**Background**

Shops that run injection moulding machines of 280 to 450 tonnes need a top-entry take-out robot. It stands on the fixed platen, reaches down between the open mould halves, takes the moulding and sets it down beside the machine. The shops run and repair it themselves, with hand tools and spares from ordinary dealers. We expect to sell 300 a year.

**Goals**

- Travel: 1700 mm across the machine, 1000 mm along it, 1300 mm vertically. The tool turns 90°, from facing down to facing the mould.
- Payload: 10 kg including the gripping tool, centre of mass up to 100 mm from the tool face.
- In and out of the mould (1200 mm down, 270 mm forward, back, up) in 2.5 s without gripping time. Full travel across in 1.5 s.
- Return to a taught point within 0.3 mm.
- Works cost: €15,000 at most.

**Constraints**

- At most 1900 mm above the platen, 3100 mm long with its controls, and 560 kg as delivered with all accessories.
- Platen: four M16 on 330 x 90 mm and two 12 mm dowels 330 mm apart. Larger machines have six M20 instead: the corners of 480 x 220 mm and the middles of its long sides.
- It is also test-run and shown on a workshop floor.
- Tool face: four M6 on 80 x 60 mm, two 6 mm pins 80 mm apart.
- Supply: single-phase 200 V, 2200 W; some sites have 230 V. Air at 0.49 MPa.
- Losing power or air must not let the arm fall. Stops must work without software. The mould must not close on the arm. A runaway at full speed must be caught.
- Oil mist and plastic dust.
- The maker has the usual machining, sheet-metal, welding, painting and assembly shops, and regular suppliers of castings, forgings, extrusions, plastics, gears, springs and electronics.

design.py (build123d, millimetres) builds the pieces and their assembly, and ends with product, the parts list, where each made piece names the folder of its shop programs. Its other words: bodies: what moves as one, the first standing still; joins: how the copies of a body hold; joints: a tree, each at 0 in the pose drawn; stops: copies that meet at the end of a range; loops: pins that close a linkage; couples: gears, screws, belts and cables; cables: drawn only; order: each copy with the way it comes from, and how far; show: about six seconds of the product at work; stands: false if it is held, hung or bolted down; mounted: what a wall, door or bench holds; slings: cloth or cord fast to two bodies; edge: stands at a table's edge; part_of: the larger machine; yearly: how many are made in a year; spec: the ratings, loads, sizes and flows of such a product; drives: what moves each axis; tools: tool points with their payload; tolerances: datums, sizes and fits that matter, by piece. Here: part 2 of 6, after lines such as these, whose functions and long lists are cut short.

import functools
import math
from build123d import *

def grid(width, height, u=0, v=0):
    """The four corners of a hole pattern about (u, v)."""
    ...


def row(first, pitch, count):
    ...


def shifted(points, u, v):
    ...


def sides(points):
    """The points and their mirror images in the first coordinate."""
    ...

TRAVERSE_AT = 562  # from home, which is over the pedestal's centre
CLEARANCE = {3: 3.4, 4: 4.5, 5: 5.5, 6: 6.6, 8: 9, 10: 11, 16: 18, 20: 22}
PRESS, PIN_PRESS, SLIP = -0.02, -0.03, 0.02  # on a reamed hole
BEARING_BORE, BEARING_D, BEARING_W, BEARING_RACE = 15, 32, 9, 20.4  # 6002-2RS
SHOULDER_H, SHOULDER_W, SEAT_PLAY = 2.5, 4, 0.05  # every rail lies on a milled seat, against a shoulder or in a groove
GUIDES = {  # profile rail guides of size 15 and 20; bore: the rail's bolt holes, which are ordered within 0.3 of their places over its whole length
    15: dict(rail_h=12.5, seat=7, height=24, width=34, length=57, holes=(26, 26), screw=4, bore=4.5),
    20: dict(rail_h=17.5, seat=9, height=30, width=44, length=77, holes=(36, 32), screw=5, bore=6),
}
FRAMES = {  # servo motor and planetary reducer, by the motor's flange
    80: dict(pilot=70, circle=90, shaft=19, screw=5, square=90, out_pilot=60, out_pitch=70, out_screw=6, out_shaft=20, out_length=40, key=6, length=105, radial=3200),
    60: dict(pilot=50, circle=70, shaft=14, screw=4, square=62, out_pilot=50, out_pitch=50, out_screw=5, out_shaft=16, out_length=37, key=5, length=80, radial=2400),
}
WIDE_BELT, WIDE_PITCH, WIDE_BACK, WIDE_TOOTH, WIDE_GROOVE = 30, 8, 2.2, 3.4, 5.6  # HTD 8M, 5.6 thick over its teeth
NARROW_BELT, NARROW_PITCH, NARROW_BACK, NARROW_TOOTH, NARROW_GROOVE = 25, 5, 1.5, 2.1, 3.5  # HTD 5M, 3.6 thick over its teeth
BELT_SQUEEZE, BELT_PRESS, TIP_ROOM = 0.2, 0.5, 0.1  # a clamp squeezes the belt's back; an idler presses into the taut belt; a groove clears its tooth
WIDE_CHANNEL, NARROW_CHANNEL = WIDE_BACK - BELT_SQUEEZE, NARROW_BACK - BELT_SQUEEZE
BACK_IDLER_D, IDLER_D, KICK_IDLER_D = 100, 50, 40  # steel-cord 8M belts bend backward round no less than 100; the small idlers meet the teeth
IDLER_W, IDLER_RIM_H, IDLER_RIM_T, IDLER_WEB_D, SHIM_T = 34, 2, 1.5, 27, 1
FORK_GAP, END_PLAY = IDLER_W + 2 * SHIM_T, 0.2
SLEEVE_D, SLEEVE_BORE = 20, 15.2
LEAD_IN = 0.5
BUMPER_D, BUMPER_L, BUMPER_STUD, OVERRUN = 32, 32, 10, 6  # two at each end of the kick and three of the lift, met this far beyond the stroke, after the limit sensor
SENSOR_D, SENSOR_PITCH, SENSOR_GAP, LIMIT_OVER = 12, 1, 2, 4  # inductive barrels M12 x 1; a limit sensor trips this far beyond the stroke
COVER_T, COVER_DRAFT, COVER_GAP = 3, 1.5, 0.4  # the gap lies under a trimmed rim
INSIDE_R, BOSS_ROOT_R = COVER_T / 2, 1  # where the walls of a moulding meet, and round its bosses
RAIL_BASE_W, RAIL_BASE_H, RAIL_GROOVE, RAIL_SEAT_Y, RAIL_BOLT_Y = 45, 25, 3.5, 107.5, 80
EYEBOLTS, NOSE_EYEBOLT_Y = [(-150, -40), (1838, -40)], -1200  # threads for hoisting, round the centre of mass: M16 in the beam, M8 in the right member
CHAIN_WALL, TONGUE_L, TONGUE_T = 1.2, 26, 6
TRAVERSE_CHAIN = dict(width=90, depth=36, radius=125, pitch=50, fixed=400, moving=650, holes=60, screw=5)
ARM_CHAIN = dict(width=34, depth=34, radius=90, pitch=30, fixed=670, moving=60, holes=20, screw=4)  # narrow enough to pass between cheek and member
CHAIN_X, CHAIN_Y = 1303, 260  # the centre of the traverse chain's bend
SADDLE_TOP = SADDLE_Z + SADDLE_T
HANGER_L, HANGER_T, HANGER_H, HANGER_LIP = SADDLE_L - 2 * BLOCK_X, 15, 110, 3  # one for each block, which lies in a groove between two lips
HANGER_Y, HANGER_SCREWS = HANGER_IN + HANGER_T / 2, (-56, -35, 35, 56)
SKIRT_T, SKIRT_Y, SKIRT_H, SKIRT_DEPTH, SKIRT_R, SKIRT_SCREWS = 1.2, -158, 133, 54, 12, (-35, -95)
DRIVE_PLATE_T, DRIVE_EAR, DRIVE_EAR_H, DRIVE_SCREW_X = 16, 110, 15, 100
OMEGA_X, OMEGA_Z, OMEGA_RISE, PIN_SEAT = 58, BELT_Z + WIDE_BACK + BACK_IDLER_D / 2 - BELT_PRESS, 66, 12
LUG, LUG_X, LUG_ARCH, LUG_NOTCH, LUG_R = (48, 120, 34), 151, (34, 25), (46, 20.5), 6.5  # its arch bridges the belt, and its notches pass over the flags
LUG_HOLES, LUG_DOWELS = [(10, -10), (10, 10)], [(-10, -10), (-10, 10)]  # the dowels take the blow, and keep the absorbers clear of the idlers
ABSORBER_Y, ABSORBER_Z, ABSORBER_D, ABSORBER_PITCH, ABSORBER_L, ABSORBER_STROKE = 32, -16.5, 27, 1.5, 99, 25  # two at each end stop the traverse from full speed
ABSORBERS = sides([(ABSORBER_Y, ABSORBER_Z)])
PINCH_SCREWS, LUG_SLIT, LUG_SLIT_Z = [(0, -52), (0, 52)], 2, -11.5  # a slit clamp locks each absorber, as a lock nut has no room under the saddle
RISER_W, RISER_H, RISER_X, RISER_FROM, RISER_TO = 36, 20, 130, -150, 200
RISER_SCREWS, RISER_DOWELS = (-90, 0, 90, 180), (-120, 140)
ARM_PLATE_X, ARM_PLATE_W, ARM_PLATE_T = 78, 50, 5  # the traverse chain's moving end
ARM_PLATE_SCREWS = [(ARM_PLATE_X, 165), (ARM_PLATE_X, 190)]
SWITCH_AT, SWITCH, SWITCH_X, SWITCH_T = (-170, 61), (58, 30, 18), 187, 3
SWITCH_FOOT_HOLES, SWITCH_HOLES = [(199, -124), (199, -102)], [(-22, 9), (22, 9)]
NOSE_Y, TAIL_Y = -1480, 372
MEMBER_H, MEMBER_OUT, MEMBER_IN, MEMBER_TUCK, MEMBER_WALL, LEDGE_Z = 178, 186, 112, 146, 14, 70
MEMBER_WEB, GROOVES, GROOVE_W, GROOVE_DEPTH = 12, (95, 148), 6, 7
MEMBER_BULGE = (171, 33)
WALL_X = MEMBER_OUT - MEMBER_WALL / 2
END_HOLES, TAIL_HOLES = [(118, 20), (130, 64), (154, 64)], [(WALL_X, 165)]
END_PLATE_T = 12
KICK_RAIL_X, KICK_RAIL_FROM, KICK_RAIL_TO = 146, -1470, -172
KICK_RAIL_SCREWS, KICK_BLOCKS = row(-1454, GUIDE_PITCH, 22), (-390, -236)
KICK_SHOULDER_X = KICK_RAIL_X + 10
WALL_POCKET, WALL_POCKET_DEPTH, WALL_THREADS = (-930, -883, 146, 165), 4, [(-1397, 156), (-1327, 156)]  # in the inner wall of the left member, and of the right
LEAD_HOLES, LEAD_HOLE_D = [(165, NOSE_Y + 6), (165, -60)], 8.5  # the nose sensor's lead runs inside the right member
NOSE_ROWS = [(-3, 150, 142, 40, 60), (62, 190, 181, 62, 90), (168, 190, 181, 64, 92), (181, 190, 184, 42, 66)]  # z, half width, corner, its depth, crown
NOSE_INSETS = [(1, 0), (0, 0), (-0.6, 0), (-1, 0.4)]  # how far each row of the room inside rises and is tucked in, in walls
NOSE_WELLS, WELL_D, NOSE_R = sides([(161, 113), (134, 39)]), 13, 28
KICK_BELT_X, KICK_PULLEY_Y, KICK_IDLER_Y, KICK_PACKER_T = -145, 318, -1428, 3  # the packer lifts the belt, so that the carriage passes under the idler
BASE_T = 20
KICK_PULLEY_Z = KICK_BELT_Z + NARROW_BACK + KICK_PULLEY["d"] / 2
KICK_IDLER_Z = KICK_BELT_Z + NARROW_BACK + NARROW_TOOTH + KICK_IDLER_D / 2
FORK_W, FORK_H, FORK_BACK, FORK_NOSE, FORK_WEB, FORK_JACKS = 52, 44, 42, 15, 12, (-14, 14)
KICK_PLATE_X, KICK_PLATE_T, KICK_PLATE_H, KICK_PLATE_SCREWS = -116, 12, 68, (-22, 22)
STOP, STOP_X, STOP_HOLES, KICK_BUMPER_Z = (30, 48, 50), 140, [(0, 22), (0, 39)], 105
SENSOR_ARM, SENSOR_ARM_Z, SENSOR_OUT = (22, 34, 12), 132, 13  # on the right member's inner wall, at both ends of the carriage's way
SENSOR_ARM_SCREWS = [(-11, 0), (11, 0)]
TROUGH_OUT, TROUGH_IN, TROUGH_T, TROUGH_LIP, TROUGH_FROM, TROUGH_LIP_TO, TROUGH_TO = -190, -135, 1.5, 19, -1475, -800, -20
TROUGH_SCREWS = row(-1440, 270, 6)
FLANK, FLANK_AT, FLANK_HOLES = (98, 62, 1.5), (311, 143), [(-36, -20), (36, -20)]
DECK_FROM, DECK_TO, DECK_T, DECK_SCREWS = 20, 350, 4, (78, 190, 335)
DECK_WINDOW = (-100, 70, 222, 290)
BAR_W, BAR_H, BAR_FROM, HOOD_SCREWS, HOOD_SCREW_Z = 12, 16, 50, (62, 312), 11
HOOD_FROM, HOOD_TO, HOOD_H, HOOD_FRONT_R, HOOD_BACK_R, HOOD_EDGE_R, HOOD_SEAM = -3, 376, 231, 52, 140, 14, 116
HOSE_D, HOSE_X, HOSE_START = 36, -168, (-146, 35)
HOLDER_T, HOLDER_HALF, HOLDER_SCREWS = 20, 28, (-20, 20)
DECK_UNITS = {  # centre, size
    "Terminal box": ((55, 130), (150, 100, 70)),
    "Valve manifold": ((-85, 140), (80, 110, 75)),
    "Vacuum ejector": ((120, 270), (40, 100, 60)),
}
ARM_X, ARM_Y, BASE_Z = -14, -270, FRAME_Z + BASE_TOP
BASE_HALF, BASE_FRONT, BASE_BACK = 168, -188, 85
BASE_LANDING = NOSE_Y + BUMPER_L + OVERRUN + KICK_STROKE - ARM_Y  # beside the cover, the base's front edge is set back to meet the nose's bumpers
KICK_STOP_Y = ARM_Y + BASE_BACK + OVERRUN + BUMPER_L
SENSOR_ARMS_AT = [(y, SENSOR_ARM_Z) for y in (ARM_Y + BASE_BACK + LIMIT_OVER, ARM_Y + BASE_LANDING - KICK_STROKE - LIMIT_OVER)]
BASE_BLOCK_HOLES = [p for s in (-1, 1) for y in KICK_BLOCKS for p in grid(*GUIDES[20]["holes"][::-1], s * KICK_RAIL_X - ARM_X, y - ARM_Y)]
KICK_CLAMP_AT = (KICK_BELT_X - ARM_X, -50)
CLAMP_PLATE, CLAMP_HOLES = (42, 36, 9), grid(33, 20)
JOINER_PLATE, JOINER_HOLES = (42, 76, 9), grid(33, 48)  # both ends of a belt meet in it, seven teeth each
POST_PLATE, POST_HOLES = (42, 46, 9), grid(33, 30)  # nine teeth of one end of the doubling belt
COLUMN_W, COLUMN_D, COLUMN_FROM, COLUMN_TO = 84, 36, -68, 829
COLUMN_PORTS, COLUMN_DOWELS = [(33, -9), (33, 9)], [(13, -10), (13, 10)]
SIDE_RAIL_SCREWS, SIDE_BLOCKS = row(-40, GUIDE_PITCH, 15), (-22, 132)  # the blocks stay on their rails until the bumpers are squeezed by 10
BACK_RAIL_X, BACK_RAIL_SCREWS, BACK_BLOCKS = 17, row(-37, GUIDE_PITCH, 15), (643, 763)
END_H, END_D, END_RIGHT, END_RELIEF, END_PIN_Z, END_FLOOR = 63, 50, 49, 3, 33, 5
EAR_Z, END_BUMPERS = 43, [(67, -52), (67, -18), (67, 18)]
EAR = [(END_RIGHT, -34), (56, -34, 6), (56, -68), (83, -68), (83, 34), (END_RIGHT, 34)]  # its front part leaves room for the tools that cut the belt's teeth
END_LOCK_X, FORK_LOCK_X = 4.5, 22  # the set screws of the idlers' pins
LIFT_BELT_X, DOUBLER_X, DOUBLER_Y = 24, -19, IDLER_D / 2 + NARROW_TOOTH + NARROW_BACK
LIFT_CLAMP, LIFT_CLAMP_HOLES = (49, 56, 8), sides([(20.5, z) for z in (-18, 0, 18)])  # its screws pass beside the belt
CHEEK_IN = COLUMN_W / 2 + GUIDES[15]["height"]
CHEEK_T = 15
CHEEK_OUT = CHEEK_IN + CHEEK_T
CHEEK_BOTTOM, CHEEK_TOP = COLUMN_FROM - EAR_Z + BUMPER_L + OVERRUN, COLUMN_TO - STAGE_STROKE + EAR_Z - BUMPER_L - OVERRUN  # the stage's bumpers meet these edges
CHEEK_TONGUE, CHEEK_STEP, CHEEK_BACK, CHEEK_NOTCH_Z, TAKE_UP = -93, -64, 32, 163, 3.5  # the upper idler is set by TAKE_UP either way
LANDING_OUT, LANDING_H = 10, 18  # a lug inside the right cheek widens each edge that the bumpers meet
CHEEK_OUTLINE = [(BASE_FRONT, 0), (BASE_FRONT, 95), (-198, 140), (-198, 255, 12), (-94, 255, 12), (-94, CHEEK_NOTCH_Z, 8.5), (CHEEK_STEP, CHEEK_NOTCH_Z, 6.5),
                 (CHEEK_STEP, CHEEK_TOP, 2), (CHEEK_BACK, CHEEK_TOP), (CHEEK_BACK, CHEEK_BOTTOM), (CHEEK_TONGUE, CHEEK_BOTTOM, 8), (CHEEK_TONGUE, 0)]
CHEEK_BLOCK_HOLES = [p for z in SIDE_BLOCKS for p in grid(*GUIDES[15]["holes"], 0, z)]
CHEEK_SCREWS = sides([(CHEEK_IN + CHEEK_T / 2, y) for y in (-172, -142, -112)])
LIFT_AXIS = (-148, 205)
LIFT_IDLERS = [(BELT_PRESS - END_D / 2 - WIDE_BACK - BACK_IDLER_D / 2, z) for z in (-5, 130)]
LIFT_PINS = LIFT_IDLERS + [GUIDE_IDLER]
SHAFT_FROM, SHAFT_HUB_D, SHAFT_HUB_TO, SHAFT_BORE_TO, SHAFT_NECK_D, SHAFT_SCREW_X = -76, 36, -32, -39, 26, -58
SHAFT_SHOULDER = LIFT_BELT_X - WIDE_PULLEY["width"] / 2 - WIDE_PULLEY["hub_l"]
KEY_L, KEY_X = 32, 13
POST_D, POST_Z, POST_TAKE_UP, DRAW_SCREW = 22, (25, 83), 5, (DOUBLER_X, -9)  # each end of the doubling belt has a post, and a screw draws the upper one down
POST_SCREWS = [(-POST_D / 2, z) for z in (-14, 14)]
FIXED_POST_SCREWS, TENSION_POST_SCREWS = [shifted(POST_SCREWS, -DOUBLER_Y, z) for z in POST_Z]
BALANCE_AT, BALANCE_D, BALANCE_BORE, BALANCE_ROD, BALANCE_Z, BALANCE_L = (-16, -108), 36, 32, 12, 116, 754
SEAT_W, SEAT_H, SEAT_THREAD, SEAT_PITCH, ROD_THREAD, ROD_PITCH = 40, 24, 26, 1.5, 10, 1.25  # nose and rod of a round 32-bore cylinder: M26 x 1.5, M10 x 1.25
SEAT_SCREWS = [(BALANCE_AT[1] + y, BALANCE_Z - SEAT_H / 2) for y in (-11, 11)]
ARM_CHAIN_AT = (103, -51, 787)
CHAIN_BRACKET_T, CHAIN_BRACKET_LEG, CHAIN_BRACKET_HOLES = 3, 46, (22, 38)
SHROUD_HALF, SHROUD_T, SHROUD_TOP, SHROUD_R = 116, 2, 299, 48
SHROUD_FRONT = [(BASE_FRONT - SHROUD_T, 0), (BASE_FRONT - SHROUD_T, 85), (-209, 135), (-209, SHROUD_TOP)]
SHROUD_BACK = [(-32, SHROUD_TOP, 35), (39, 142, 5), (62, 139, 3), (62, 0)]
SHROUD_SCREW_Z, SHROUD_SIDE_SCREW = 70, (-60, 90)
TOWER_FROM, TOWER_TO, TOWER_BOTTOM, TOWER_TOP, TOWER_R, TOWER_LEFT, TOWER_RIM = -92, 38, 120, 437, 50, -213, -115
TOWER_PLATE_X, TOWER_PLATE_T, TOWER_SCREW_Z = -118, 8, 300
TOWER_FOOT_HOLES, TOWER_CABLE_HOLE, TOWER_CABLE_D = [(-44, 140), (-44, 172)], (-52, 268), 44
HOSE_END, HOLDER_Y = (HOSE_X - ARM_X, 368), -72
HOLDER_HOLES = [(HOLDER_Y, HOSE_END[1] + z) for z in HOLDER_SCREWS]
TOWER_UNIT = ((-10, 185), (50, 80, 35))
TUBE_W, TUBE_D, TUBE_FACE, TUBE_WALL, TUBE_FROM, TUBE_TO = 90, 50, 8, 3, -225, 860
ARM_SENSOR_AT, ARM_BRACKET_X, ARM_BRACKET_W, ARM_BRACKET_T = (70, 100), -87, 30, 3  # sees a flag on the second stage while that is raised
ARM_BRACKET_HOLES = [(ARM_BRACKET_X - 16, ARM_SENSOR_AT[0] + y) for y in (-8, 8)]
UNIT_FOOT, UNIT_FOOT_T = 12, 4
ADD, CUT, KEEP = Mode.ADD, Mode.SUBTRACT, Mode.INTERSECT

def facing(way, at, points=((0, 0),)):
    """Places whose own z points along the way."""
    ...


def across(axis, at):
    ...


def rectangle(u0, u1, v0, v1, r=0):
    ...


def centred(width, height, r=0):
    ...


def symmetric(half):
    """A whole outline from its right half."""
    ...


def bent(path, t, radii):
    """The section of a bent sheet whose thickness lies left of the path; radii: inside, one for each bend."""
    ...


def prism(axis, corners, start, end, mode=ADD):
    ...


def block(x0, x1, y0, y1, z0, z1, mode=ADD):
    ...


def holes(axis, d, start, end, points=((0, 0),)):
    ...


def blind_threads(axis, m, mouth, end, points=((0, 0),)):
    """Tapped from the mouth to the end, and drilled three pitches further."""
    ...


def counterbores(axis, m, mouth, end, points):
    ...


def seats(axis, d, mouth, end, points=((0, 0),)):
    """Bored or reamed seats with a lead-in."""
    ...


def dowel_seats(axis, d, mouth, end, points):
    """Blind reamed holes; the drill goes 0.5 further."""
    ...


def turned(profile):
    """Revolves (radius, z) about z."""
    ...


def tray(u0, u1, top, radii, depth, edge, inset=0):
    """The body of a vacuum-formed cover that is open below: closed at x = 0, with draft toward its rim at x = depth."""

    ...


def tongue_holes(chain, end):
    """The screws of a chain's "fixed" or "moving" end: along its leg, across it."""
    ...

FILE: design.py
def make_skirt():
    """The sheet box over a front guide block; its front is y = 0 and its top z = 0."""
    half, r = HANGER_L / 2 + SKIRT_T, 1.2
    notch = -RAIL_SEAT_Y - GUIDES[20]["rail_h"] - 3 - SKIRT_Y
    fold = SKIRT_R + 4 - SKIRT_H
    with BuildPart() as skirt:
        prism("Z", bent([(-half, 6), (-half, 0), (half, 0), (half, 6)], SKIRT_T, [r, r]), fold, 0)
        prism("X", bent([(0, fold), (0, -SKIRT_H), (SKIRT_DEPTH, -SKIRT_H)], SKIRT_T, [SKIRT_R]), 3 - half, half - 3)
        flap = [(6, 0), (6, -SKIRT_H, 10), (SKIRT_DEPTH, -SKIRT_H), (SKIRT_DEPTH, -46), (notch, -46, 2), (notch, 0)]
        for s in (-1, 1):
            prism("X", flap, s * HANGER_L / 2, s * half)
        holes("X", CLEARANCE[4], -half, half, [(-HANGER_Y - SKIRT_Y, z) for z in SKIRT_SCREWS])
    return skirt.part


def drive_plate(head):
    """A plate of the traverse drive: inner face at y = 0, the idlers' axes at z = 0."""
    ledge = SADDLE_TOP - OMEGA_Z
    tongue = OMEGA_X + 19
    half = [(tongue, -16, 8), (tongue, ledge), (DRIVE_EAR, ledge), (DRIVE_EAR, ledge + DRIVE_EAR_H)] + head
    with BuildPart() as plate:
        prism("Y", symmetric(half), 0, DRIVE_PLATE_T)
        holes("Y", 10, 0, DRIVE_PLATE_T, sides([(tongue + 2.5, ledge - 2.5)]))  # clears the corners for the cutter
        seats("Y", BEARING_BORE + SLIP, 0, PIN_SEAT, sides([(OMEGA_X, 0)]))
        holes("Z", CLEARANCE[8], ledge, ledge + DRIVE_EAR_H, sides([(DRIVE_SCREW_X, DRIVE_PLATE_T / 2)]))
    return plate.part


def make_idler_plate():
    return drive_plate([])


def make_traverse_motor_plate():
    frame, ear = FRAMES[80], SADDLE_TOP - OMEGA_Z + DRIVE_EAR_H
    blank = drive_plate([(80, ear, 8), (48, OMEGA_RISE + 48, 6)])
    with BuildPart() as plate:
        add(blank)
        seats("Y", frame["out_pilot"] + SLIP, DRIVE_PLATE_T, 0, [(0, OMEGA_RISE)])
        counterbores("Y", 6, 0, DRIVE_PLATE_T, grid(frame["out_pitch"], frame["out_pitch"], 0, OMEGA_RISE))
    return plate.part


def make_stop_lug(slit=True):
    """Hangs below z = 0, and clamps a shock absorber on each side of the belt."""
    (length, width, height), (notch_y, notch_z), (arch_w, arch_z) = LUG, LUG_NOTCH, LUG_ARCH
    half = [(width / 2, 0), (width / 2, -notch_z), (notch_y, -notch_z, LUG_R), (notch_y, -height, 3), (arch_w / 2, -height), (arch_w / 2, -arch_z, LUG_R)]
    with BuildPart() as lug:
        prism("X", symmetric(half), -length / 2, length / 2)
        holes("Z", 10, -height, 0, LUG_HOLES)
        dowel_seats("Z", 8 + SLIP, 0, -13, LUG_DOWELS)
        holes("X", ABSORBER_D, -length / 2, length / 2, ABSORBERS)  # M27 x 1.5
        counterbores("Z", 5, 0, LUG_SLIT_Z, PINCH_SCREWS)
        holes("Z", 5, -height, LUG_SLIT_Z, PINCH_SCREWS)
        for s in (-1, 1) if slit else ():
            block(-length / 2, length / 2, s * ABSORBER_Y, s * width / 2, LUG_SLIT_Z, LUG_SLIT_Z + LUG_SLIT, CUT)
    return lug.part


def make_riser():
    with BuildPart() as riser:
        block(-RISER_W / 2, RISER_W / 2, RISER_FROM, RISER_TO, 0, RISER_H)
        holes("Z", CLEARANCE[10], 0, RISER_H, [(0, y) for y in RISER_SCREWS])
        holes("Z", 8.2, 0, RISER_H, [(0, y) for y in RISER_DOWELS])
    return riser.part


CHAIN_END_HOLES = shifted(tongue_holes(TRAVERSE_CHAIN, "moving"), CHAIN_X - TRAVERSE_AT, CHAIN_Y)


def make_chain_arm():
    with BuildPart() as arm:
        prism("Z", rectangle(ARM_PLATE_X - ARM_PLATE_W / 2, ARM_PLATE_X + ARM_PLATE_W / 2, 153, CHAIN_Y + 45, 4), 0, ARM_PLATE_T)
        holes("Z", CLEARANCE[6], 0, ARM_PLATE_T, ARM_PLATE_SCREWS)
        holes("Z", 5, 0, ARM_PLATE_T, CHAIN_END_HOLES)
    return arm.part


def make_switch_bracket():
    y0, y1, (y, z) = SWITCH_FOOT_HOLES[0][1] - 8, SWITCH_FOOT_HOLES[1][1] + 8, SWITCH_AT
    front, low, high = y - SWITCH[0] / 2 - 3, z - SWITCH[1] / 2 - 3, z + SWITCH[1] / 2 + 3
    with BuildPart() as bracket:
        prism("Y", bent([(SWITCH_X, 12), (SWITCH_X, 0), (SWITCH_X + 19, 0)], SWITCH_T, [2]), y0, y1)
        prism("X", [(y0, 12), (y1, 12), (y1, high, 4), (front, high, 4), (front, low, 4), (y0, low, 6)], SWITCH_X, SWITCH_X + SWITCH_T)
        holes("Z", CLEARANCE[4], 0, SWITCH_T, SWITCH_FOOT_HOLES)
        holes("X", 3, SWITCH_X, SWITCH_X + SWITCH_T, shifted(SWITCH_HOLES, y, z))
    return bracket.part


# ================================================================ idlers and shafts
def key_top(frame):
    """How far a DIN 6885 key stands from the reducer shaft's axis."""
    return FRAMES[frame]["out_shaft"] / 2 + FRAMES[frame]["key"] / 2 - 0.5


def idler(d):
    """A rimmed drum with a bearing seat at each end."""
    end, seat, rim = IDLER_W / 2, (BEARING_D + PRESS) / 2, d / 2 + IDLER_RIM_H
    half = [(IDLER_WEB_D / 2, end - BEARING_W), (seat, end - BEARING_W), (seat, end - LEAD_IN), (seat + LEAD_IN, end), (rim, end), (rim, end - IDLER_RIM_T), (d / 2, end - IDLER_RIM_T)]
    with BuildPart() as drum:
        turned(half + [(r, -z) for r, z in reversed(half)])
    return drum.part


def make_back_idler():
    return idler(BACK_IDLER_D)


def make_idler():
    return idler(IDLER_D)


def make_kick_idler():
    return idler(KICK_IDLER_D)


def pin(d, length):
    with BuildPart() as part:
        Cylinder(d / 2, length)
        chamfer(part.edges().filter_by(GeomType.CIRCLE), LEAD_IN)
    return part.part


FORK_PIN_L, TRAVERSE_PIN_L, LIFT_PIN_L = FORK_W, FORK_GAP + 2 * (PIN_SEAT - END_PLAY), 2 * (CHEEK_IN + PIN_SEAT - END_PLAY)
LONG_SLEEVE_L, SHORT_SLEEVE_L = CHEEK_IN + LIFT_BELT_X - IDLER_W / 2, CHEEK_IN - LIFT_BELT_X - IDLER_W / 2 - END_PLAY


def make_fork_pin():
    return pin(BEARING_BORE, FORK_PIN_L)


def make_traverse_pin():
    return pin(BEARING_BORE, TRAVERSE_PIN_L)


def make_lift_pin():
    return pin(BEARING_BORE, LIFT_PIN_L)


def ring(d, bore, length):
    with BuildPart() as part:
        turned(rectangle(bore / 2, d / 2, 0, length))
    return part.part


def make_long_sleeve():
    return ring(SLEEVE_D, SLEEVE_BORE, LONG_SLEEVE_L)


def make_idler_spacer():
    return ring(SLEEVE_D, SLEEVE_BORE, IDLER_W - 2 * BEARING_W)


def make_short_sleeve():
    return ring(SLEEVE_D, SLEEVE_BORE, SHORT_SLEEVE_L)


def lift_shaft_profile():
    """From the hub, which takes the reducer's shaft, to the journal of the outer bearing."""
    seat, journal, end = FRAMES[80]["out_shaft"] / 2 - 0.01, BEARING_BORE / 2 + 0.005, CHEEK_IN + BEARING_W
    return [(SHAFT_HUB_D / 2, SHAFT_FROM), (SHAFT_HUB_D / 2, SHAFT_HUB_TO), (SHAFT_NECK_D / 2, SHAFT_HUB_TO), (SHAFT_NECK_D / 2, SHAFT_SHOULDER), (seat, SHAFT_SHOULDER),
            (seat, CHEEK_IN - LEAD_IN), (seat - LEAD_IN, CHEEK_IN), (journal, CHEEK_IN), (journal, end - LEAD_IN), (journal - LEAD_IN, end)]


def make_lift_shaft():
    bore, key = FRAMES[80]["out_shaft"], FRAMES[80]["key"]
    with BuildPart() as shaft:
        turned([(0, SHAFT_FROM), *lift_shaft_profile(), (0, CHEEK_IN + BEARING_W)])
        seats("Z", bore + SLIP, SHAFT_FROM, SHAFT_BORE_TO)
        prism("X", rectangle(-key / 2, key / 2, SHAFT_FROM - key, SHAFT_BORE_TO, 2.9), 0, SHAFT_HUB_D, CUT)  # a slot for the reducer's key
        prism("X", rectangle(-key / 2, key / 2, KEY_X - KEY_L / 2, KEY_X + KEY_L / 2, 2.9), key_top(80) - key, SHAFT_HUB_D, CUT)
        holes("X", 6, -SHAFT_HUB_D, 0, [(0, SHAFT_SCREW_X)])
    return shaft.part


# ================================================================ kick frame
def member_section(side, at):
    """The kick member's extrusion, on the right (1) or the left (-1): a box with a rail ledge, under a grooved wall."""
    wall, ledge = MEMBER_OUT - MEMBER_WALL, LEDGE_Z + SHOULDER_H
    flank = [(MEMBER_OUT - d, z + h * GROOVE_W / 2) for z in GROOVES for d, h in ((0, -1), (GROOVE_DEPTH, -1), (GROOVE_DEPTH, 1), (0, 1))]
    line = [(MEMBER_OUT, LEDGE_Z), *flank, (MEMBER_OUT, MEMBER_H), (wall, MEMBER_H), (wall, ledge), (MEMBER_IN, ledge), (MEMBER_IN, 0), (MEMBER_TUCK, 0)]
    void = [(MEMBER_IN + MEMBER_WEB, MEMBER_WEB), (MEMBER_TUCK, MEMBER_WEB), (164, 35), (174, LEDGE_Z - MEMBER_WEB), (MEMBER_IN + MEMBER_WEB, LEDGE_Z - MEMBER_WEB)]
    with BuildSketch() as section:
        with BuildLine():
            Polyline(*[(side * x, z) for x, z in line])
            ThreePointArc(*[(side * x, z) for x, z in (line[-1], MEMBER_BULGE, line[0])])
        make_face()
        fillet(section.vertices().group_by(Axis.Y)[-1], 2)
        Polygon(*[(side * x, z) for x, z in void][::side], align=None, mode=CUT)
    return across("Y", at) * section.sketch


def member(side):
    section = member_section(side, NOSE_Y)
    flip, wall = lambda points: [(side * u, v) for u, v in points], MEMBER_OUT - MEMBER_WALL
    with BuildPart() as beam:
        extrude(section, TAIL_Y - NOSE_Y, dir=(0, 1, 0))
        block(side * MEMBER_IN, side * KICK_SHOULDER_X, NOSE_Y, TAIL_Y, LEDGE_Z, LEDGE_Z + SHOULDER_H, CUT)
        holes("Z", 8, LEDGE_Z - MEMBER_WEB, LEDGE_Z, flip(shifted(STOP_HOLES, STOP_X, KICK_STOP_Y)))
        holes("Z", 5, LEDGE_Z - MEMBER_WEB, LEDGE_Z, flip([(KICK_RAIL_X, y) for y in KICK_RAIL_SCREWS]))
        holes("Z", CLEARANCE[10], 0, LEDGE_Z, flip([(RISER_X, y) for y in RISER_SCREWS]))
        holes("Z", 8 + SLIP, 0, MEMBER_WEB, flip([(RISER_X, y) for y in RISER_DOWELS]))
        blind_threads("Y", 6, NOSE_Y, NOSE_Y + 15, flip(END_HOLES))
        blind_threads("Y", 6, TAIL_Y, TAIL_Y - 15, flip(END_HOLES + TAIL_HOLES))
        blind_threads("Z", 4, MEMBER_H, MEMBER_H - 10, flip([(DECK_SCREW_X, y) for y in DECK_SCREWS] + [(WALL_X, y) for y in TROUGH_SCREWS if side < 0]))
        blind_threads("X", 4, side * MEMBER_OUT, side * (MEMBER_OUT - 8), shifted(FLANK_HOLES, *FLANK_AT))
        if side > 0:
            holes("Z", LEAD_HOLE_D, LEDGE_Z - MEMBER_WEB, LEDGE_Z + SHOULDER_H, LEAD_HOLES)
            blind_threads("Z", 8, MEMBER_H, MEMBER_H - 16, [(WALL_X, NOSE_EYEBOLT_Y)])
            blind_threads("X", 4, wall, wall + 9.5, [p for arm in SENSOR_ARMS_AT for p in shifted(SENSOR_ARM_SCREWS, *arm)] + WALL_THREADS)
        else:
            prism("X", rectangle(*WALL_POCKET, 9), -wall, -wall - WALL_POCKET_DEPTH, CUT)
    return beam.part


DECK_HALF = MEMBER_OUT - COVER_T
DECK_SCREW_X = DECK_HALF - BAR_W / 2


def make_right_member():
    return member(1)


def make_left_member():
    return member(-1)


NOSE_BUMPERS = sides([(STOP_X, KICK_BUMPER_Z)])
KICK_JACKS = [(KICK_BELT_X, KICK_IDLER_Z + z) for z in FORK_JACKS]
KICK_PLATE_HOLES = [(KICK_PLATE_X - KICK_PLATE_T / 2, KICK_PULLEY_Z + z) for z in KICK_PLATE_SCREWS]


def make_nose_plate():
    with BuildPart() as plate:
        prism("Y", symmetric([(130, 4, 6), (171, 66, 20), (171, 172, 6)]), -END_PLATE_T, 0)
        prism("Y", rectangle(-70, 70, 45, 135, 15), -END_PLATE_T, 0, CUT)
        holes("Y", CLEARANCE[6], -END_PLATE_T, 0, sides(END_HOLES) + KICK_JACKS)
        holes("Y", 5, -END_PLATE_T, 0, NOSE_WELLS)
        holes("Y", 8, -END_PLATE_T, 0, NOSE_BUMPERS)
    return plate.part


def make_tail_plate():
    with BuildPart() as plate:
        prism("Y", symmetric([(MEMBER_TUCK + 2, 0, 6), (MEMBER_OUT, 56, 60), (MEMBER_OUT, MEMBER_H, 2)]), 0, END_PLATE_T)
        holes("Y", CLEARANCE[6], 0, END_PLATE_T, sides(END_HOLES + TAIL_HOLES) + KICK_PLATE_HOLES)
    return plate.part


def nose_body(inset):
    """The nose cap's outside, or with an inset the room in it; its open back is y = 0."""
    plans = []
    for k, (z, half, corner, depth, crown) in enumerate(NOSE_ROWS):
        rise, tuck = (inset * share for share in NOSE_INSETS[k])
        half, corner, depth, crown = half - 1.2 * inset - tuck, corner - 0.6 * inset - tuck, depth - inset, crown - inset
        with BuildSketch(Plane.XY.offset(z + rise)) as plan:
            with BuildLine():
                Polyline((-corner, -depth), (-half, 0), (half, 0), (corner, -depth))
                ThreePointArc((corner, -depth), (0, -crown), (-corner, -depth))
            make_face()
            fillet([v for v in plan.vertices() if v.Y < -1], NOSE_R - inset)
        plans.append(plan.sketch)
    low, high, lean = NOSE_ROWS[0][0] + inset, NOSE_ROWS[-1][0] - inset, 100 * math.tan(math.radians(COVER_DRAFT))
    with BuildPart() as body:
        loft(plans, ruled=True)
        prism("X", [(0, low + 0.1), (0, high - 0.1), (-100, high - lean), (-100, low + lean)], -200, 200, KEEP)
        if inset:
            fillet([e for e in body.edges() if e.center().Y < -1 and e.bounding_box().size.Z < 4], INSIDE_R)
    return body.part


def nose_wells(wall):
    """The wells that the nose cap's screws lie in, or with a wall the bosses round them."""
    with BuildPart() as wells:
        with Locations(*facing("-Y", -END_PLATE_T - COVER_T * (not wall), NOSE_WELLS)):
            Cone(WELL_D / 2 + wall, WELL_D / 2 + wall + 1.6, 80, align=(Align.CENTER, Align.CENTER, Align.MIN))
    return wells.part


def nose_room():
    """The room in the nose cap, less the bosses and their rounded roots."""
    inside, bosses = nose_body(COVER_T), nose_wells(2.2)
    with BuildPart() as room:
        add(inside)
        add(bosses, mode=CUT)
        fillet([e for e in room.faces().filter_by(GeomType.CONE).edges() if e.geom_type == GeomType.BSPLINE], BOSS_ROOT_R)
    return room.part


def make_nose_cap():
    outside, room, wells = nose_body(0), nose_room(), nose_wells(0)
    with BuildPart() as cap:
        add(outside)
        add(room, mode=CUT)
        add(wells, mode=CUT)
        holes("Y", CLEARANCE[5], -END_PLATE_T - COVER_T, -END_PLATE_T, NOSE_WELLS)
    return cap.part


def make_idler_fork():
    """Tensions the kick belt; the idler's axis is x."""
    with BuildPart() as fork:
        block(-FORK_W / 2, FORK_W / 2, -FORK_BACK, FORK_NOSE, -FORK_H / 2, FORK_H / 2)
        prism("Z", rectangle(-FORK_GAP / 2, FORK_GAP / 2, FORK_WEB - FORK_BACK, 2 * FORK_NOSE, 6.5), -FORK_H / 2, FORK_H / 2, CUT)
        seats("X", BEARING_BORE + SLIP, FORK_W / 2, -FORK_W / 2)
        holes("Z", 4, 0, FORK_H / 2, [(FORK_LOCK_X, 0)])
        holes("Y", 6, -FORK_BACK, FORK_WEB - FORK_BACK, [(0, z) for z in FORK_JACKS])
    return fork.part

def make_kick_motor_plate():
    """The reducer bears on x = 0, about the origin."""
    frame, back = FRAMES[60], TAIL_Y - KICK_PULLEY_Y
    with BuildPart() as plate:
        prism("X", [(-38, -KICK_PLATE_H / 2, 6), (back, -KICK_PLATE_H / 2), (back, KICK_PLATE_H / 2), (-38, KICK_PLATE_H / 2, 6)], -KICK_PLATE_T, 0)
        seats("X", frame["out_pilot"] + SLIP, 0, -KICK_PLATE_T)
        counterbores("X", 5, -KICK_PLATE_T, 0, grid(frame["out_pitch"], frame["out_pitch"]))
        blind_threads("Y", 6, back, back - 15, [(-KICK_PLATE_T / 2, z) for z in KICK_PLATE_SCREWS])
    return plate.part


def make_stop_block():
    """Holds a bumper on its face y = 0."""
    width, length, height = STOP
    with BuildPart() as stop:
        prism("Z", rectangle(-width / 2, width / 2, 0, length, 2), 0, height)
        counterbores("Z", 8, height, 0, STOP_HOLES)
        blind_threads("Y", 8, 0, BUMPER_STUD + 1, [(0, KICK_BUMPER_Z - LEDGE_Z)])
    return stop.part


def make_sensor_arm():
    """Lies on the member's inner wall at x = 0; a limit sensor looks down through it."""
    reach, length, thick = SENSOR_ARM
    with BuildPart() as arm:
        prism("Z", rectangle(-reach, 0, -length / 2, length / 2, 2), -thick / 2, thick / 2)
        holes("Z", SENSOR_D, -thick, thick, [(-SENSOR_OUT, 0)])  # M12 x 1
        holes("X", CLEARANCE[4], -reach, 0, SENSOR_ARM_SCREWS)
    return arm.part


def make_hose_trough():
    with BuildPart() as trough:
        prism("Y", bent([(TROUGH_OUT, TROUGH_LIP), (TROUGH_OUT, 0), (TROUGH_IN, 0)], TROUGH_T, [1.5]), TROUGH_FROM, TROUGH_LIP_TO)
        block(-MEMBER_OUT, TROUGH_IN, TROUGH_LIP_TO, TROUGH_TO, 0, TROUGH_T)
        holes("Z", CLEARANCE[4], 0, TROUGH_T, [(-WALL_X, y) for y in TROUGH_SCREWS])
    return trough.part


def make_flank_plate():
    with BuildPart() as plate:
        prism("Z", centred(*FLANK[:2], 2), 0, FLANK[2])
        holes("Z", CLEARANCE[4], 0, FLANK[2], FLANK_HOLES)
    return plate.part


def unit_holes(centre, size):
    """A bought electrical or air unit has a foot at each end."""
    return [(centre[0], centre[1] + s * (size[1] + UNIT_FOOT) / 2) for s in (-1, 1)]


DECK_HOLES = sides([(DECK_SCREW_X, y) for y in DECK_SCREWS])
DECK_HOLDER_HOLES = [(HOSE_START[0] + x, HOSE_START[1]) for x in HOLDER_SCREWS]
DECK_UNIT_HOLES = [p for unit in DECK_UNITS.values() for p in unit_holes(*unit)]


def make_deck():
    with BuildPart() as deck:
        prism("Z", rectangle(-DECK_HALF, DECK_HALF, DECK_FROM, DECK_TO, 3), 0, DECK_T)
        prism("Z", rectangle(*DECK_WINDOW, 15), 0, DECK_T, CUT)
        holes("Z", CLEARANCE[4], 0, DECK_T, DECK_HOLES)
        holes("Z", CLEARANCE[5], 0, DECK_T, DECK_HOLDER_HOLES)
        holes("Z", 4, 0, DECK_T, DECK_UNIT_HOLES)
    return deck.part


def make_hood_bar():
    with BuildPart() as bar:
        block(-BAR_W / 2, BAR_W / 2, BAR_FROM, DECK_TO, 0, BAR_H)
        holes("Z", CLEARANCE[4], 0, BAR_H, [(0, y) for y in DECK_SCREWS])
        holes("X", 4, -BAR_W, BAR_W, [(y, HOOD_SCREW_Z - DECK_T) for y in HOOD_SCREWS])
    return bar.part


def hood_body(side, inset=0):
    """A rear cover's body: its flat wall is x = 0, its rim the seam."""
    ends, radii = (HOOD_FROM, HOOD_TO), (HOOD_FRONT_R, HOOD_BACK_R)
    if side > 0:
        return tray(-ends[1], -ends[0], HOOD_H, radii[::-1], MEMBER_OUT - HOOD_SEAM, HOOD_EDGE_R, inset)
    return tray(*ends, HOOD_H, radii, MEMBER_OUT + HOOD_SEAM, HOOD_EDGE_R, inset)


HOSE_NOTCH, HOSE_NOTCH_TO = rectangle(HOOD_FROM - 30, HOOD_FROM + 16, -20, HOSE_D + 16, 8.5), MEMBER_OUT + HOSE_START[0] + HOSE_D / 2 + 5
AIR_GAP = rectangle(26, 90, -20, 42, 5)  # in the right cover's front wall


def hood(side):
    outside, room = hood_body(side), hood_body(side, COVER_T)
    with BuildPart() as cover:
        add(outside)
        add(room, mode=CUT)
        block(-10, 400, -500, 500, -100, COVER_GAP, CUT)
        if side > 0:
            prism("Y", AIR_GAP, -HOOD_FROM - 16, 20 - HOOD_FROM, CUT)
        else:
            prism("X", HOSE_NOTCH, 0, HOSE_NOTCH_TO, CUT)
        holes("X", CLEARANCE[4], 0, COVER_T, [(-side * y, HOOD_SCREW_Z) for y in HOOD_SCREWS])
    return cover.part


def make_left_hood():
    return hood(-1)


def make_right_hood():
    return hood(1)


# ================================================================ kick carriage
def make_carriage_base():
    """Bridges the kick members; the arm and its chain pass through the opening at its back."""
    left, right, chain = -BASE_HALF - ARM_X, BASE_HALF - ARM_X, MEMBER_IN - ARM_X
    wide, narrow, step, front = CHEEK_OUT + 5, CHEEK_IN - 4, CHEEK_TONGUE - 7, LIFT_IDLERS[0][0] - BACK_IDLER_D / 2 - 7
    corners = [(left, BASE_LANDING, 4), (SHROUD_LEFT, BASE_LANDING, 8.5), (SHROUD_LEFT, BASE_FRONT, 4), (SHROUD_RIGHT, BASE_FRONT, 4), (SHROUD_RIGHT, BASE_LANDING, 8.5),
               (right, BASE_LANDING, 4), (right, BASE_BACK, 4), (chain, BASE_BACK), (chain, -5, 9), (wide, -5), (wide, step, 9), (narrow, step),
               (narrow, front, 9), (-narrow, front, 9), (-narrow, step), (-wide, step, 9), (-wide, BASE_BACK), (left, BASE_BACK, 4)]
    with BuildPart() as base:
        prism("Z", corners, -BASE_T, 0)
        counterbores("Z", 5, 0, -BASE_T, BASE_BLOCK_HOLES)
        holes("Z", CLEARANCE[8], -BASE_T, 0, CHEEK_SCREWS)
        blind_threads("Z", 4, 0, -10, shifted(JOINER_HOLES, *KICK_CLAMP_AT) + ARM_BRACKET_HOLES)
    return base.part


def toothed_clamp(size, hole, places):
    """Squeezes the back of a 5M belt against the face z = 0 before its lands meet that."""
    width, length, thick = size
    teeth = length // NARROW_PITCH
    with BuildPart() as clamp:
        prism("Z", centred(width, length, 2), 0, thick)
        block(-NARROW_BELT / 2 - 0.5, NARROW_BELT / 2 + 0.5, -length, length, 0, NARROW_CHANNEL, CUT)
        for y in row((1 - teeth) / 2 * NARROW_PITCH, NARROW_PITCH, teeth):
            prism("Z", rectangle(-NARROW_BELT / 2 - 0.5, NARROW_BELT / 2 + 0.5, y - NARROW_GROOVE / 2, y + NARROW_GROOVE / 2, 1.3), NARROW_CHANNEL, NARROW_CHANNEL + NARROW_TOOTH + TIP_ROOM, CUT)
        holes("Z", hole, 0, thick, places)
    return clamp.part


def make_kick_clamp():
    return toothed_clamp(JOINER_PLATE, CLEARANCE[4], JOINER_HOLES)


def make_kick_packer():
    with BuildPart() as packer:
        prism("Z", centred(*JOINER_PLATE[:2], 2), 0, KICK_PACKER_T)
        holes("Z", CLEARANCE[4], 0, KICK_PACKER_T, JOINER_HOLES)
    return packer.part


def make_post_clamp():
    return toothed_clamp(POST_PLATE, 4, POST_HOLES)


def make_doubler_clamp():
    return toothed_clamp(CLAMP_PLATE, 4, CLAMP_HOLES)


def cheek(outside):
    """A side of the carriage, from x = 0 to its thickness; the heads of the blocks' screws are sunk in its outside."""
    with BuildPart() as plate:
        prism("X", CHEEK_OUTLINE, 0, CHEEK_T)
        holes("X", 10, 0, CHEEK_T, [(CHEEK_TONGUE - 2.5, -2.5)])  # clears the corner for the cutter
        counterbores("X", 4, outside, CHEEK_T - outside, CHEEK_BLOCK_HOLES)
        blind_threads("Z", 8, 0, 17, [(CHEEK_T / 2, y) for x, y in CHEEK_SCREWS if x > 0])
        blind_threads("Y", 4, BASE_FRONT, BASE_FRONT + 9, [(CHEEK_T / 2, SHROUD_SCREW_Z)])
    return plate.part


def idler_seats(mouth, floor):
    """Two of the idlers' pins have a bore; the upper one's has a slot, down which a jack screw pushes it to tension the lift belt."""
    (y, z), half = LIFT_IDLERS[1], BEARING_BORE / 2 + 0.03
    seats("X", BEARING_BORE + SLIP, mouth, floor, LIFT_PINS[::2])
    prism("X", rectangle(y - half, y + half, z - half - TAKE_UP, z + half + TAKE_UP, 6.5), mouth, floor, CUT)
    holes("Z", 6, z, CHEEK_NOTCH_Z, [(CHEEK_T / 2, y)])


FIXED_BRACKET_AT = (ARM_CHAIN_AT[1] - ARM_CHAIN["radius"], ARM_CHAIN_AT[2] - ARM_CHAIN["fixed"] - TONGUE_L / 2)
MOVING_BRACKET_AT = (ARM_CHAIN_AT[1] + ARM_CHAIN["radius"], ARM_CHAIN_AT[2] - ARM_CHAIN["moving"] - TONGUE_L / 2)
FIXED_BRACKET_HOLES = [(FIXED_BRACKET_AT[0] - y, FIXED_BRACKET_AT[1]) for y in CHAIN_BRACKET_HOLES]
MOVING_BRACKET_HOLES = [(MOVING_BRACKET_AT[0] + y, MOVING_BRACKET_AT[1]) for y in CHAIN_BRACKET_HOLES]
LIFT_REDUCER_HOLES = grid(FRAMES[80]["out_pitch"], FRAMES[80]["out_pitch"], *LIFT_AXIS)


def make_left_cheek():
    blank, half = cheek(0), CLEARANCE[6] / 2
    with BuildPart() as plate:
        add(blank)
        seats("X", FRAMES[80]["out_pilot"] + SLIP, 0, CHEEK_T, [LIFT_AXIS])
        idler_seats(CHEEK_T, CHEEK_T - PIN_SEAT)
        holes("X", CLEARANCE[6], 0, CHEEK_T, LIFT_REDUCER_HOLES + FIXED_POST_SCREWS + SEAT_SCREWS)
        for y, z in TENSION_POST_SCREWS:
            prism("X", rectangle(y - half, y + half, z - half - POST_TAKE_UP, z + half + POST_TAKE_UP, 3.2), 0, CHEEK_T, CUT)
        holes("X", 6, 0, CHEEK_T, TOWER_FOOT_HOLES)
    return plate.part


def make_right_cheek():
    blank = cheek(CHEEK_T)
    with BuildPart() as plate:
        add(blank)
        for z in (CHEEK_BOTTOM, CHEEK_TOP - LANDING_H):
            block(-LANDING_OUT, 0, CHEEK_STEP, CHEEK_BACK, z, z + LANDING_H)
        seats("X", BEARING_D + SLIP, 0, BEARING_W, [LIFT_AXIS])
        holes("X", IDLER_WEB_D, 0, CHEEK_T, [LIFT_AXIS])
        idler_seats(0, PIN_SEAT)
        holes("X", 5, 0, CHEEK_T, FIXED_BRACKET_HOLES)
        holes("X", 4, 0, CHEEK_T, [SHROUD_SIDE_SCREW])
    return plate.part


def belt_post(draw_hole):
    """Holds an end of the doubling belt, which lies on y = 0, to the left cheek."""
    half = POST_PLATE[1] / 2
    with BuildPart() as post:
        block(-CHEEK_IN, DOUBLER_X + POST_PLATE[0] / 2, -POST_D, 0, -half, half)
        holes("Y", CLEARANCE[4], -POST_D, 0, shifted(POST_HOLES, DOUBLER_X, 0))
        holes("Z", draw_hole, -half, half, [DRAW_SCREW])
        blind_threads("X", 6, -CHEEK_IN, 17 - CHEEK_IN, POST_SCREWS)
    return post.part


def make_belt_post():
    return belt_post(6)


def make_tension_post():
    return belt_post(CLEARANCE[6])


def make_arm_sensor_bracket():
    """Stands on the carriage base, with its face toward the arm at x = 0."""
    half, (y, z) = ARM_BRACKET_W / 2, ARM_SENSOR_AT
    with BuildPart() as bracket:
        prism("Y", bent([(-24, 0), (0, 0), (0, z + half)], ARM_BRACKET_T, [3]), -half, half)
        holes("Z", CLEARANCE[4], 0, ARM_BRACKET_T, shifted(ARM_BRACKET_HOLES, -ARM_BRACKET_X, -y))
        holes("X", SENSOR_D, -ARM_BRACKET_T, 0, [(0, z)])  # M12 x 1
    return bracket.part


def make_cylinder_seat():
    """The balance cylinder screws into it at the origin."""
    back = -CHEEK_IN - BALANCE_AT[0]
    with BuildPart() as seat:
        prism("Z", [(back, -SEAT_W / 2), (SEAT_W / 2, -SEAT_W / 2, 8), (SEAT_W / 2, SEAT_W / 2, 8), (back, SEAT_W / 2)], -SEAT_H, 0)
        holes("Z", SEAT_THREAD, -SEAT_H, 0)  # M26 x 1.5
        blind_threads("X", 6, back, back + 17, shifted(SEAT_SCREWS, -BALANCE_AT[1], -BALANCE_Z))
    return seat.part


def chain_bracket(start):
    """An angle from a side face at x = start to a tongue of the arm's chain at y = 0."""
    with BuildPart() as bracket:
        prism("Z", bent([(start, CHAIN_BRACKET_LEG), (start, 0), (ARM_CHAIN_AT[0] + ARM_CHAIN["width"] / 2, 0)], CHAIN_BRACKET_T, [3]), -TONGUE_L / 2, TONGUE_L / 2)
        holes("X", CLEARANCE[5], start, start + CHAIN_BRACKET_T, [(y, 0) for y in CHAIN_BRACKET_HOLES])
        holes("Y", CLEARANCE[4], 0, CHAIN_BRACKET_T, [(ARM_CHAIN_AT[0] + v, 0) for _, v in tongue_holes(ARM_CHAIN, "fixed")])
    return bracket.part


def make_fixed_chain_bracket():
    return chain_bracket(CHEEK_OUT)


def make_moving_chain_bracket():
    return chain_bracket(TUBE_W / 2)


SHROUD_LEFT, SHROUD_RIGHT = -SHROUD_HALF - ARM_X, SHROUD_HALF - ARM_X
SHROUD_EDGE = [SHROUD_FRONT[0], (*SHROUD_FRONT[1], 6), (*SHROUD_FRONT[2], 8), (*SHROUD_FRONT[3], SHROUD_R + SHROUD_T)]


def make_shroud_wrap():
    """Front and top of the carriage's cover."""
    with BuildPart() as wrap:
        prism("X", bent([(-60, SHROUD_TOP), *SHROUD_FRONT[::-1]], SHROUD_T, [SHROUD_R, 6, 6]), SHROUD_LEFT + SHROUD_T, SHROUD_RIGHT - SHROUD_T)
        prism("Z", rectangle(-60, 200, -146, 0, 8), SHROUD_TOP - 10, SHROUD_TOP, CUT)  # for column, cylinder and chain
        holes("Y", CLEARANCE[4], BASE_FRONT - SHROUD_T, BASE_FRONT, sides([(CHEEK_IN + CHEEK_T / 2, SHROUD_SCREW_Z)]))
    return wrap.part


def make_shroud_side():
    with BuildPart() as side:
        prism("X", SHROUD_EDGE + SHROUD_BACK, 0, SHROUD_T)
        holes("X", CLEARANCE[4], 0, SHROUD_T, [SHROUD_SIDE_SCREW])
    return side.part


def make_shroud_rim():
    """The cover's left side, which is open round the reducer."""
    with BuildPart() as side:
        prism("X", SHROUD_EDGE + [(-60, SHROUD_TOP), (-60, 285, 4), (-197, 285, 36), (-197, 150, 8), (-110, 150, 8), (-110, 0)], 0, SHROUD_T)
    return side.part


def make_tower_foot():
    (y, low), (_, high) = TOWER_FOOT_HOLES
    with BuildPart() as foot:
        prism("X", rectangle(y - 11, y + 11, low - 14, high + 14, 2), TOWER_PLATE_X, -CHEEK_OUT)
        holes("X", CLEARANCE[6], TOWER_PLATE_X, -CHEEK_OUT, TOWER_FOOT_HOLES)
    return foot.part


def tower_wall(x):
    """How far the tower cover's drafted walls lie inside their rim's outside at x."""
    return (TOWER_RIM - x) * math.tan(math.radians(COVER_DRAFT))


def make_tower_plate():
    gap = COVER_T + tower_wall(TOWER_PLATE_X - TOWER_PLATE_T)
    front, back, top = TOWER_FROM + gap, TOWER_TO - gap, TOWER_TOP - gap - 0.3
    with BuildPart() as plate:
        prism("X", [(front, TOWER_BOTTOM), (back, TOWER_BOTTOM), (back, top, TOWER_R), (front, top, TOWER_R)], -TOWER_PLATE_T, 0)
        holes("X", CLEARANCE[6], -TOWER_PLATE_T, 0, TOWER_FOOT_HOLES)
        holes("X", CLEARANCE[5], -TOWER_PLATE_T, 0, HOLDER_HOLES)
        holes("X", TOWER_CABLE_D, -TOWER_PLATE_T, 0, [TOWER_CABLE_HOLE])
        holes("X", 4, -TOWER_PLATE_T, 0, unit_holes(*TOWER_UNIT))
        for y, way in ((front, 1), (back, -1)):
            blind_threads("Y", 4, y, y + 9 * way, [(-TOWER_PLATE_T / 2, TOWER_SCREW_Z)])
    return plate.part


def make_hose_holder():
    """The hose ends in it at the origin; a set screw enters between two of its ribs."""
    half = HOLDER_HALF
    with BuildPart() as holder:
        prism("Y", [(half, -half), (half, half), (2 - half, half, 14), (2 - half, -half, 14)], -HOLDER_T / 2, HOLDER_T / 2)
        seats("Y", HOSE_D, -HOLDER_T / 2, HOLDER_T / 2)
        holes("X", 5, -half, 0)
        blind_threads("X", 5, half, half - 12, [(0, z) for z in HOLDER_SCREWS])
    return holder.part


def tower_body(inset=0):
    small = tower_wall(TOWER_LEFT)
    return tray(TOWER_FROM + small, TOWER_TO - small, TOWER_TOP - TOWER_BOTTOM - small, (TOWER_R - small,) * 2, TOWER_RIM - TOWER_LEFT, 18, inset)


TOWER_NOTCH = rectangle(HOSE_END[0] - TOWER_LEFT - 23, 120, HOSE_END[1] - TOWER_BOTTOM - 22, HOSE_END[1] - TOWER_BOTTOM + 22, 5)
TOWER_SCREW = (TOWER_PLATE_X - TOWER_PLATE_T / 2, TOWER_SCREW_Z)


def make_tower_cover():
    outside, room = tower_body(), tower_body(COVER_T)
    with BuildPart() as cover:
        add(outside)
        add(room, mode=CUT)
        block(-10, 200, -200, 200, -100, 0, CUT)
        prism("Y", TOWER_NOTCH, TOWER_FROM - 5, TOWER_FROM + 12, CUT)
        holes("Y", CLEARANCE[4], TOWER_FROM, TOWER_TO, shifted([TOWER_SCREW], -TOWER_LEFT, -TOWER_BOTTOM))
    return cover.part


# ================================================================ telescopic arm
def column_section(at):
    """Has a raised pad for each rail; the rail's seat is milled in it, and the rest of the pad is its shoulder."""
    with BuildSketch(Plane.XY.offset(at)) as section:
        RectangleRounded(COLUMN_W, COLUMN_D, 2)
        with Locations((0, SHOULDER_W / 2)):
            Rectangle(COLUMN_W + 2 * SHOULDER_H, 15 + SHOULDER_W)
        with Locations((BACK_RAIL_X + SHOULDER_W / 2, COLUMN_D / 2)):
            Rectangle(20 + SHOULDER_W, 2 * SHOULDER_H)
        with Locations((-12, 0)):
            RectangleRounded(36, COLUMN_D - 12, 4, mode=CUT)
    return section.sketch


def make_first_stage():
    section = column_section(COLUMN_FROM)
    with BuildPart() as column:
        extrude(section, COLUMN_TO - COLUMN_FROM)
        for s in (-1, 1):
            block(s * COLUMN_W / 2, s * COLUMN_W, -COLUMN_D, 15 / 2, COLUMN_FROM, COLUMN_TO, CUT)
            blind_threads("X", 4, s * COLUMN_W / 2, s * (COLUMN_W / 2 - 10.5), [(0, z) for z in SIDE_RAIL_SCREWS])
        block(-COLUMN_W, BACK_RAIL_X + 20 / 2, COLUMN_D / 2, COLUMN_D, COLUMN_FROM, COLUMN_TO, CUT)
        blind_threads("Y", 5, COLUMN_D / 2, COLUMN_D / 2 - 13, [(BACK_RAIL_X, z) for z in BACK_RAIL_SCREWS])
        for end, way in ((COLUMN_FROM, 1), (COLUMN_TO, -1)):
            blind_threads("Z", 8, end, end + 22 * way, COLUMN_PORTS)
            dowel_seats("Z", 6 + PIN_PRESS, end, end + 12 * way, COLUMN_DOWELS)
    return column.part


def end_points(points, side):
    """Points of the first stage's head (1) or foot (-1), which are mirror images, so that both ears reach forward."""
    return [(x, side * y, *r) for x, y, *r in points]


def stage_end(side):
    """Head or foot of the first stage: a fork for the doubling belt's idler, teeth for the lift belt's end, and an ear for three bumpers."""
    half, deep, slim, teeth = COLUMN_W / 2, END_D / 2, END_D / 2 - END_RELIEF, WIDE_BELT / 2 + 1
    with BuildPart() as end:
        block(-half, END_RIGHT, -deep, deep, 0, END_H)
        prism("Z", end_points(EAR, side), EAR_Z, END_H)
        block(DOUBLER_X - FORK_GAP / 2, DOUBLER_X + FORK_GAP / 2, -deep, deep, END_FLOOR, END_H, CUT)
        for s in (-1, 1):
            block(-half, DOUBLER_X + FORK_GAP / 2, s * slim, s * deep, 0, END_H, CUT)
            block(-half, END_RIGHT, s * (deep - WIDE_TOOTH - TIP_ROOM), s * deep, 0, 2.5, CUT)  # for the first free tooth
            for z in row(END_H / 2 - 3 * WIDE_PITCH, WIDE_PITCH, 7):
                prism("Y", rectangle(LIFT_BELT_X - teeth, LIFT_BELT_X + teeth, z - WIDE_GROOVE / 2, z + WIDE_GROOVE / 2, 1.6), s * (deep - WIDE_TOOTH - TIP_ROOM), s * deep, CUT)
            blind_threads("Y", 4, s * deep, s * (deep - 10), shifted(LIFT_CLAMP_HOLES, LIFT_BELT_X, END_H / 2))
        seats("X", BEARING_BORE + SLIP, -half, FORK_PIN_L + 0.5 - half, [(0, END_PIN_Z)])
        with Locations(*facing("+X", FORK_PIN_L + 0.5 - half, [(0, END_PIN_Z)])):
            Cone(7.4, 2, 3.2, align=(Align.CENTER, Align.CENTER, Align.MIN), mode=CUT)  # the drill's point
        holes("X", 5.5, 0, END_RIGHT, [(0, END_PIN_Z)])  # to push the pin out
        holes("Z", 4, END_PIN_Z, END_H, [(END_LOCK_X, 0)])
        counterbores("Z", 8, END_H, 0, COLUMN_PORTS)
        dowel_seats("Z", 6 + SLIP, 0, 11, COLUMN_DOWELS)
        blind_threads("Z", 8, EAR_Z, EAR_Z + BUMPER_STUD + 2, end_points(END_BUMPERS, side))
    return end.part


def make_stage_foot():
    return stage_end(-1)


def make_stage_head():
    return stage_end(1)
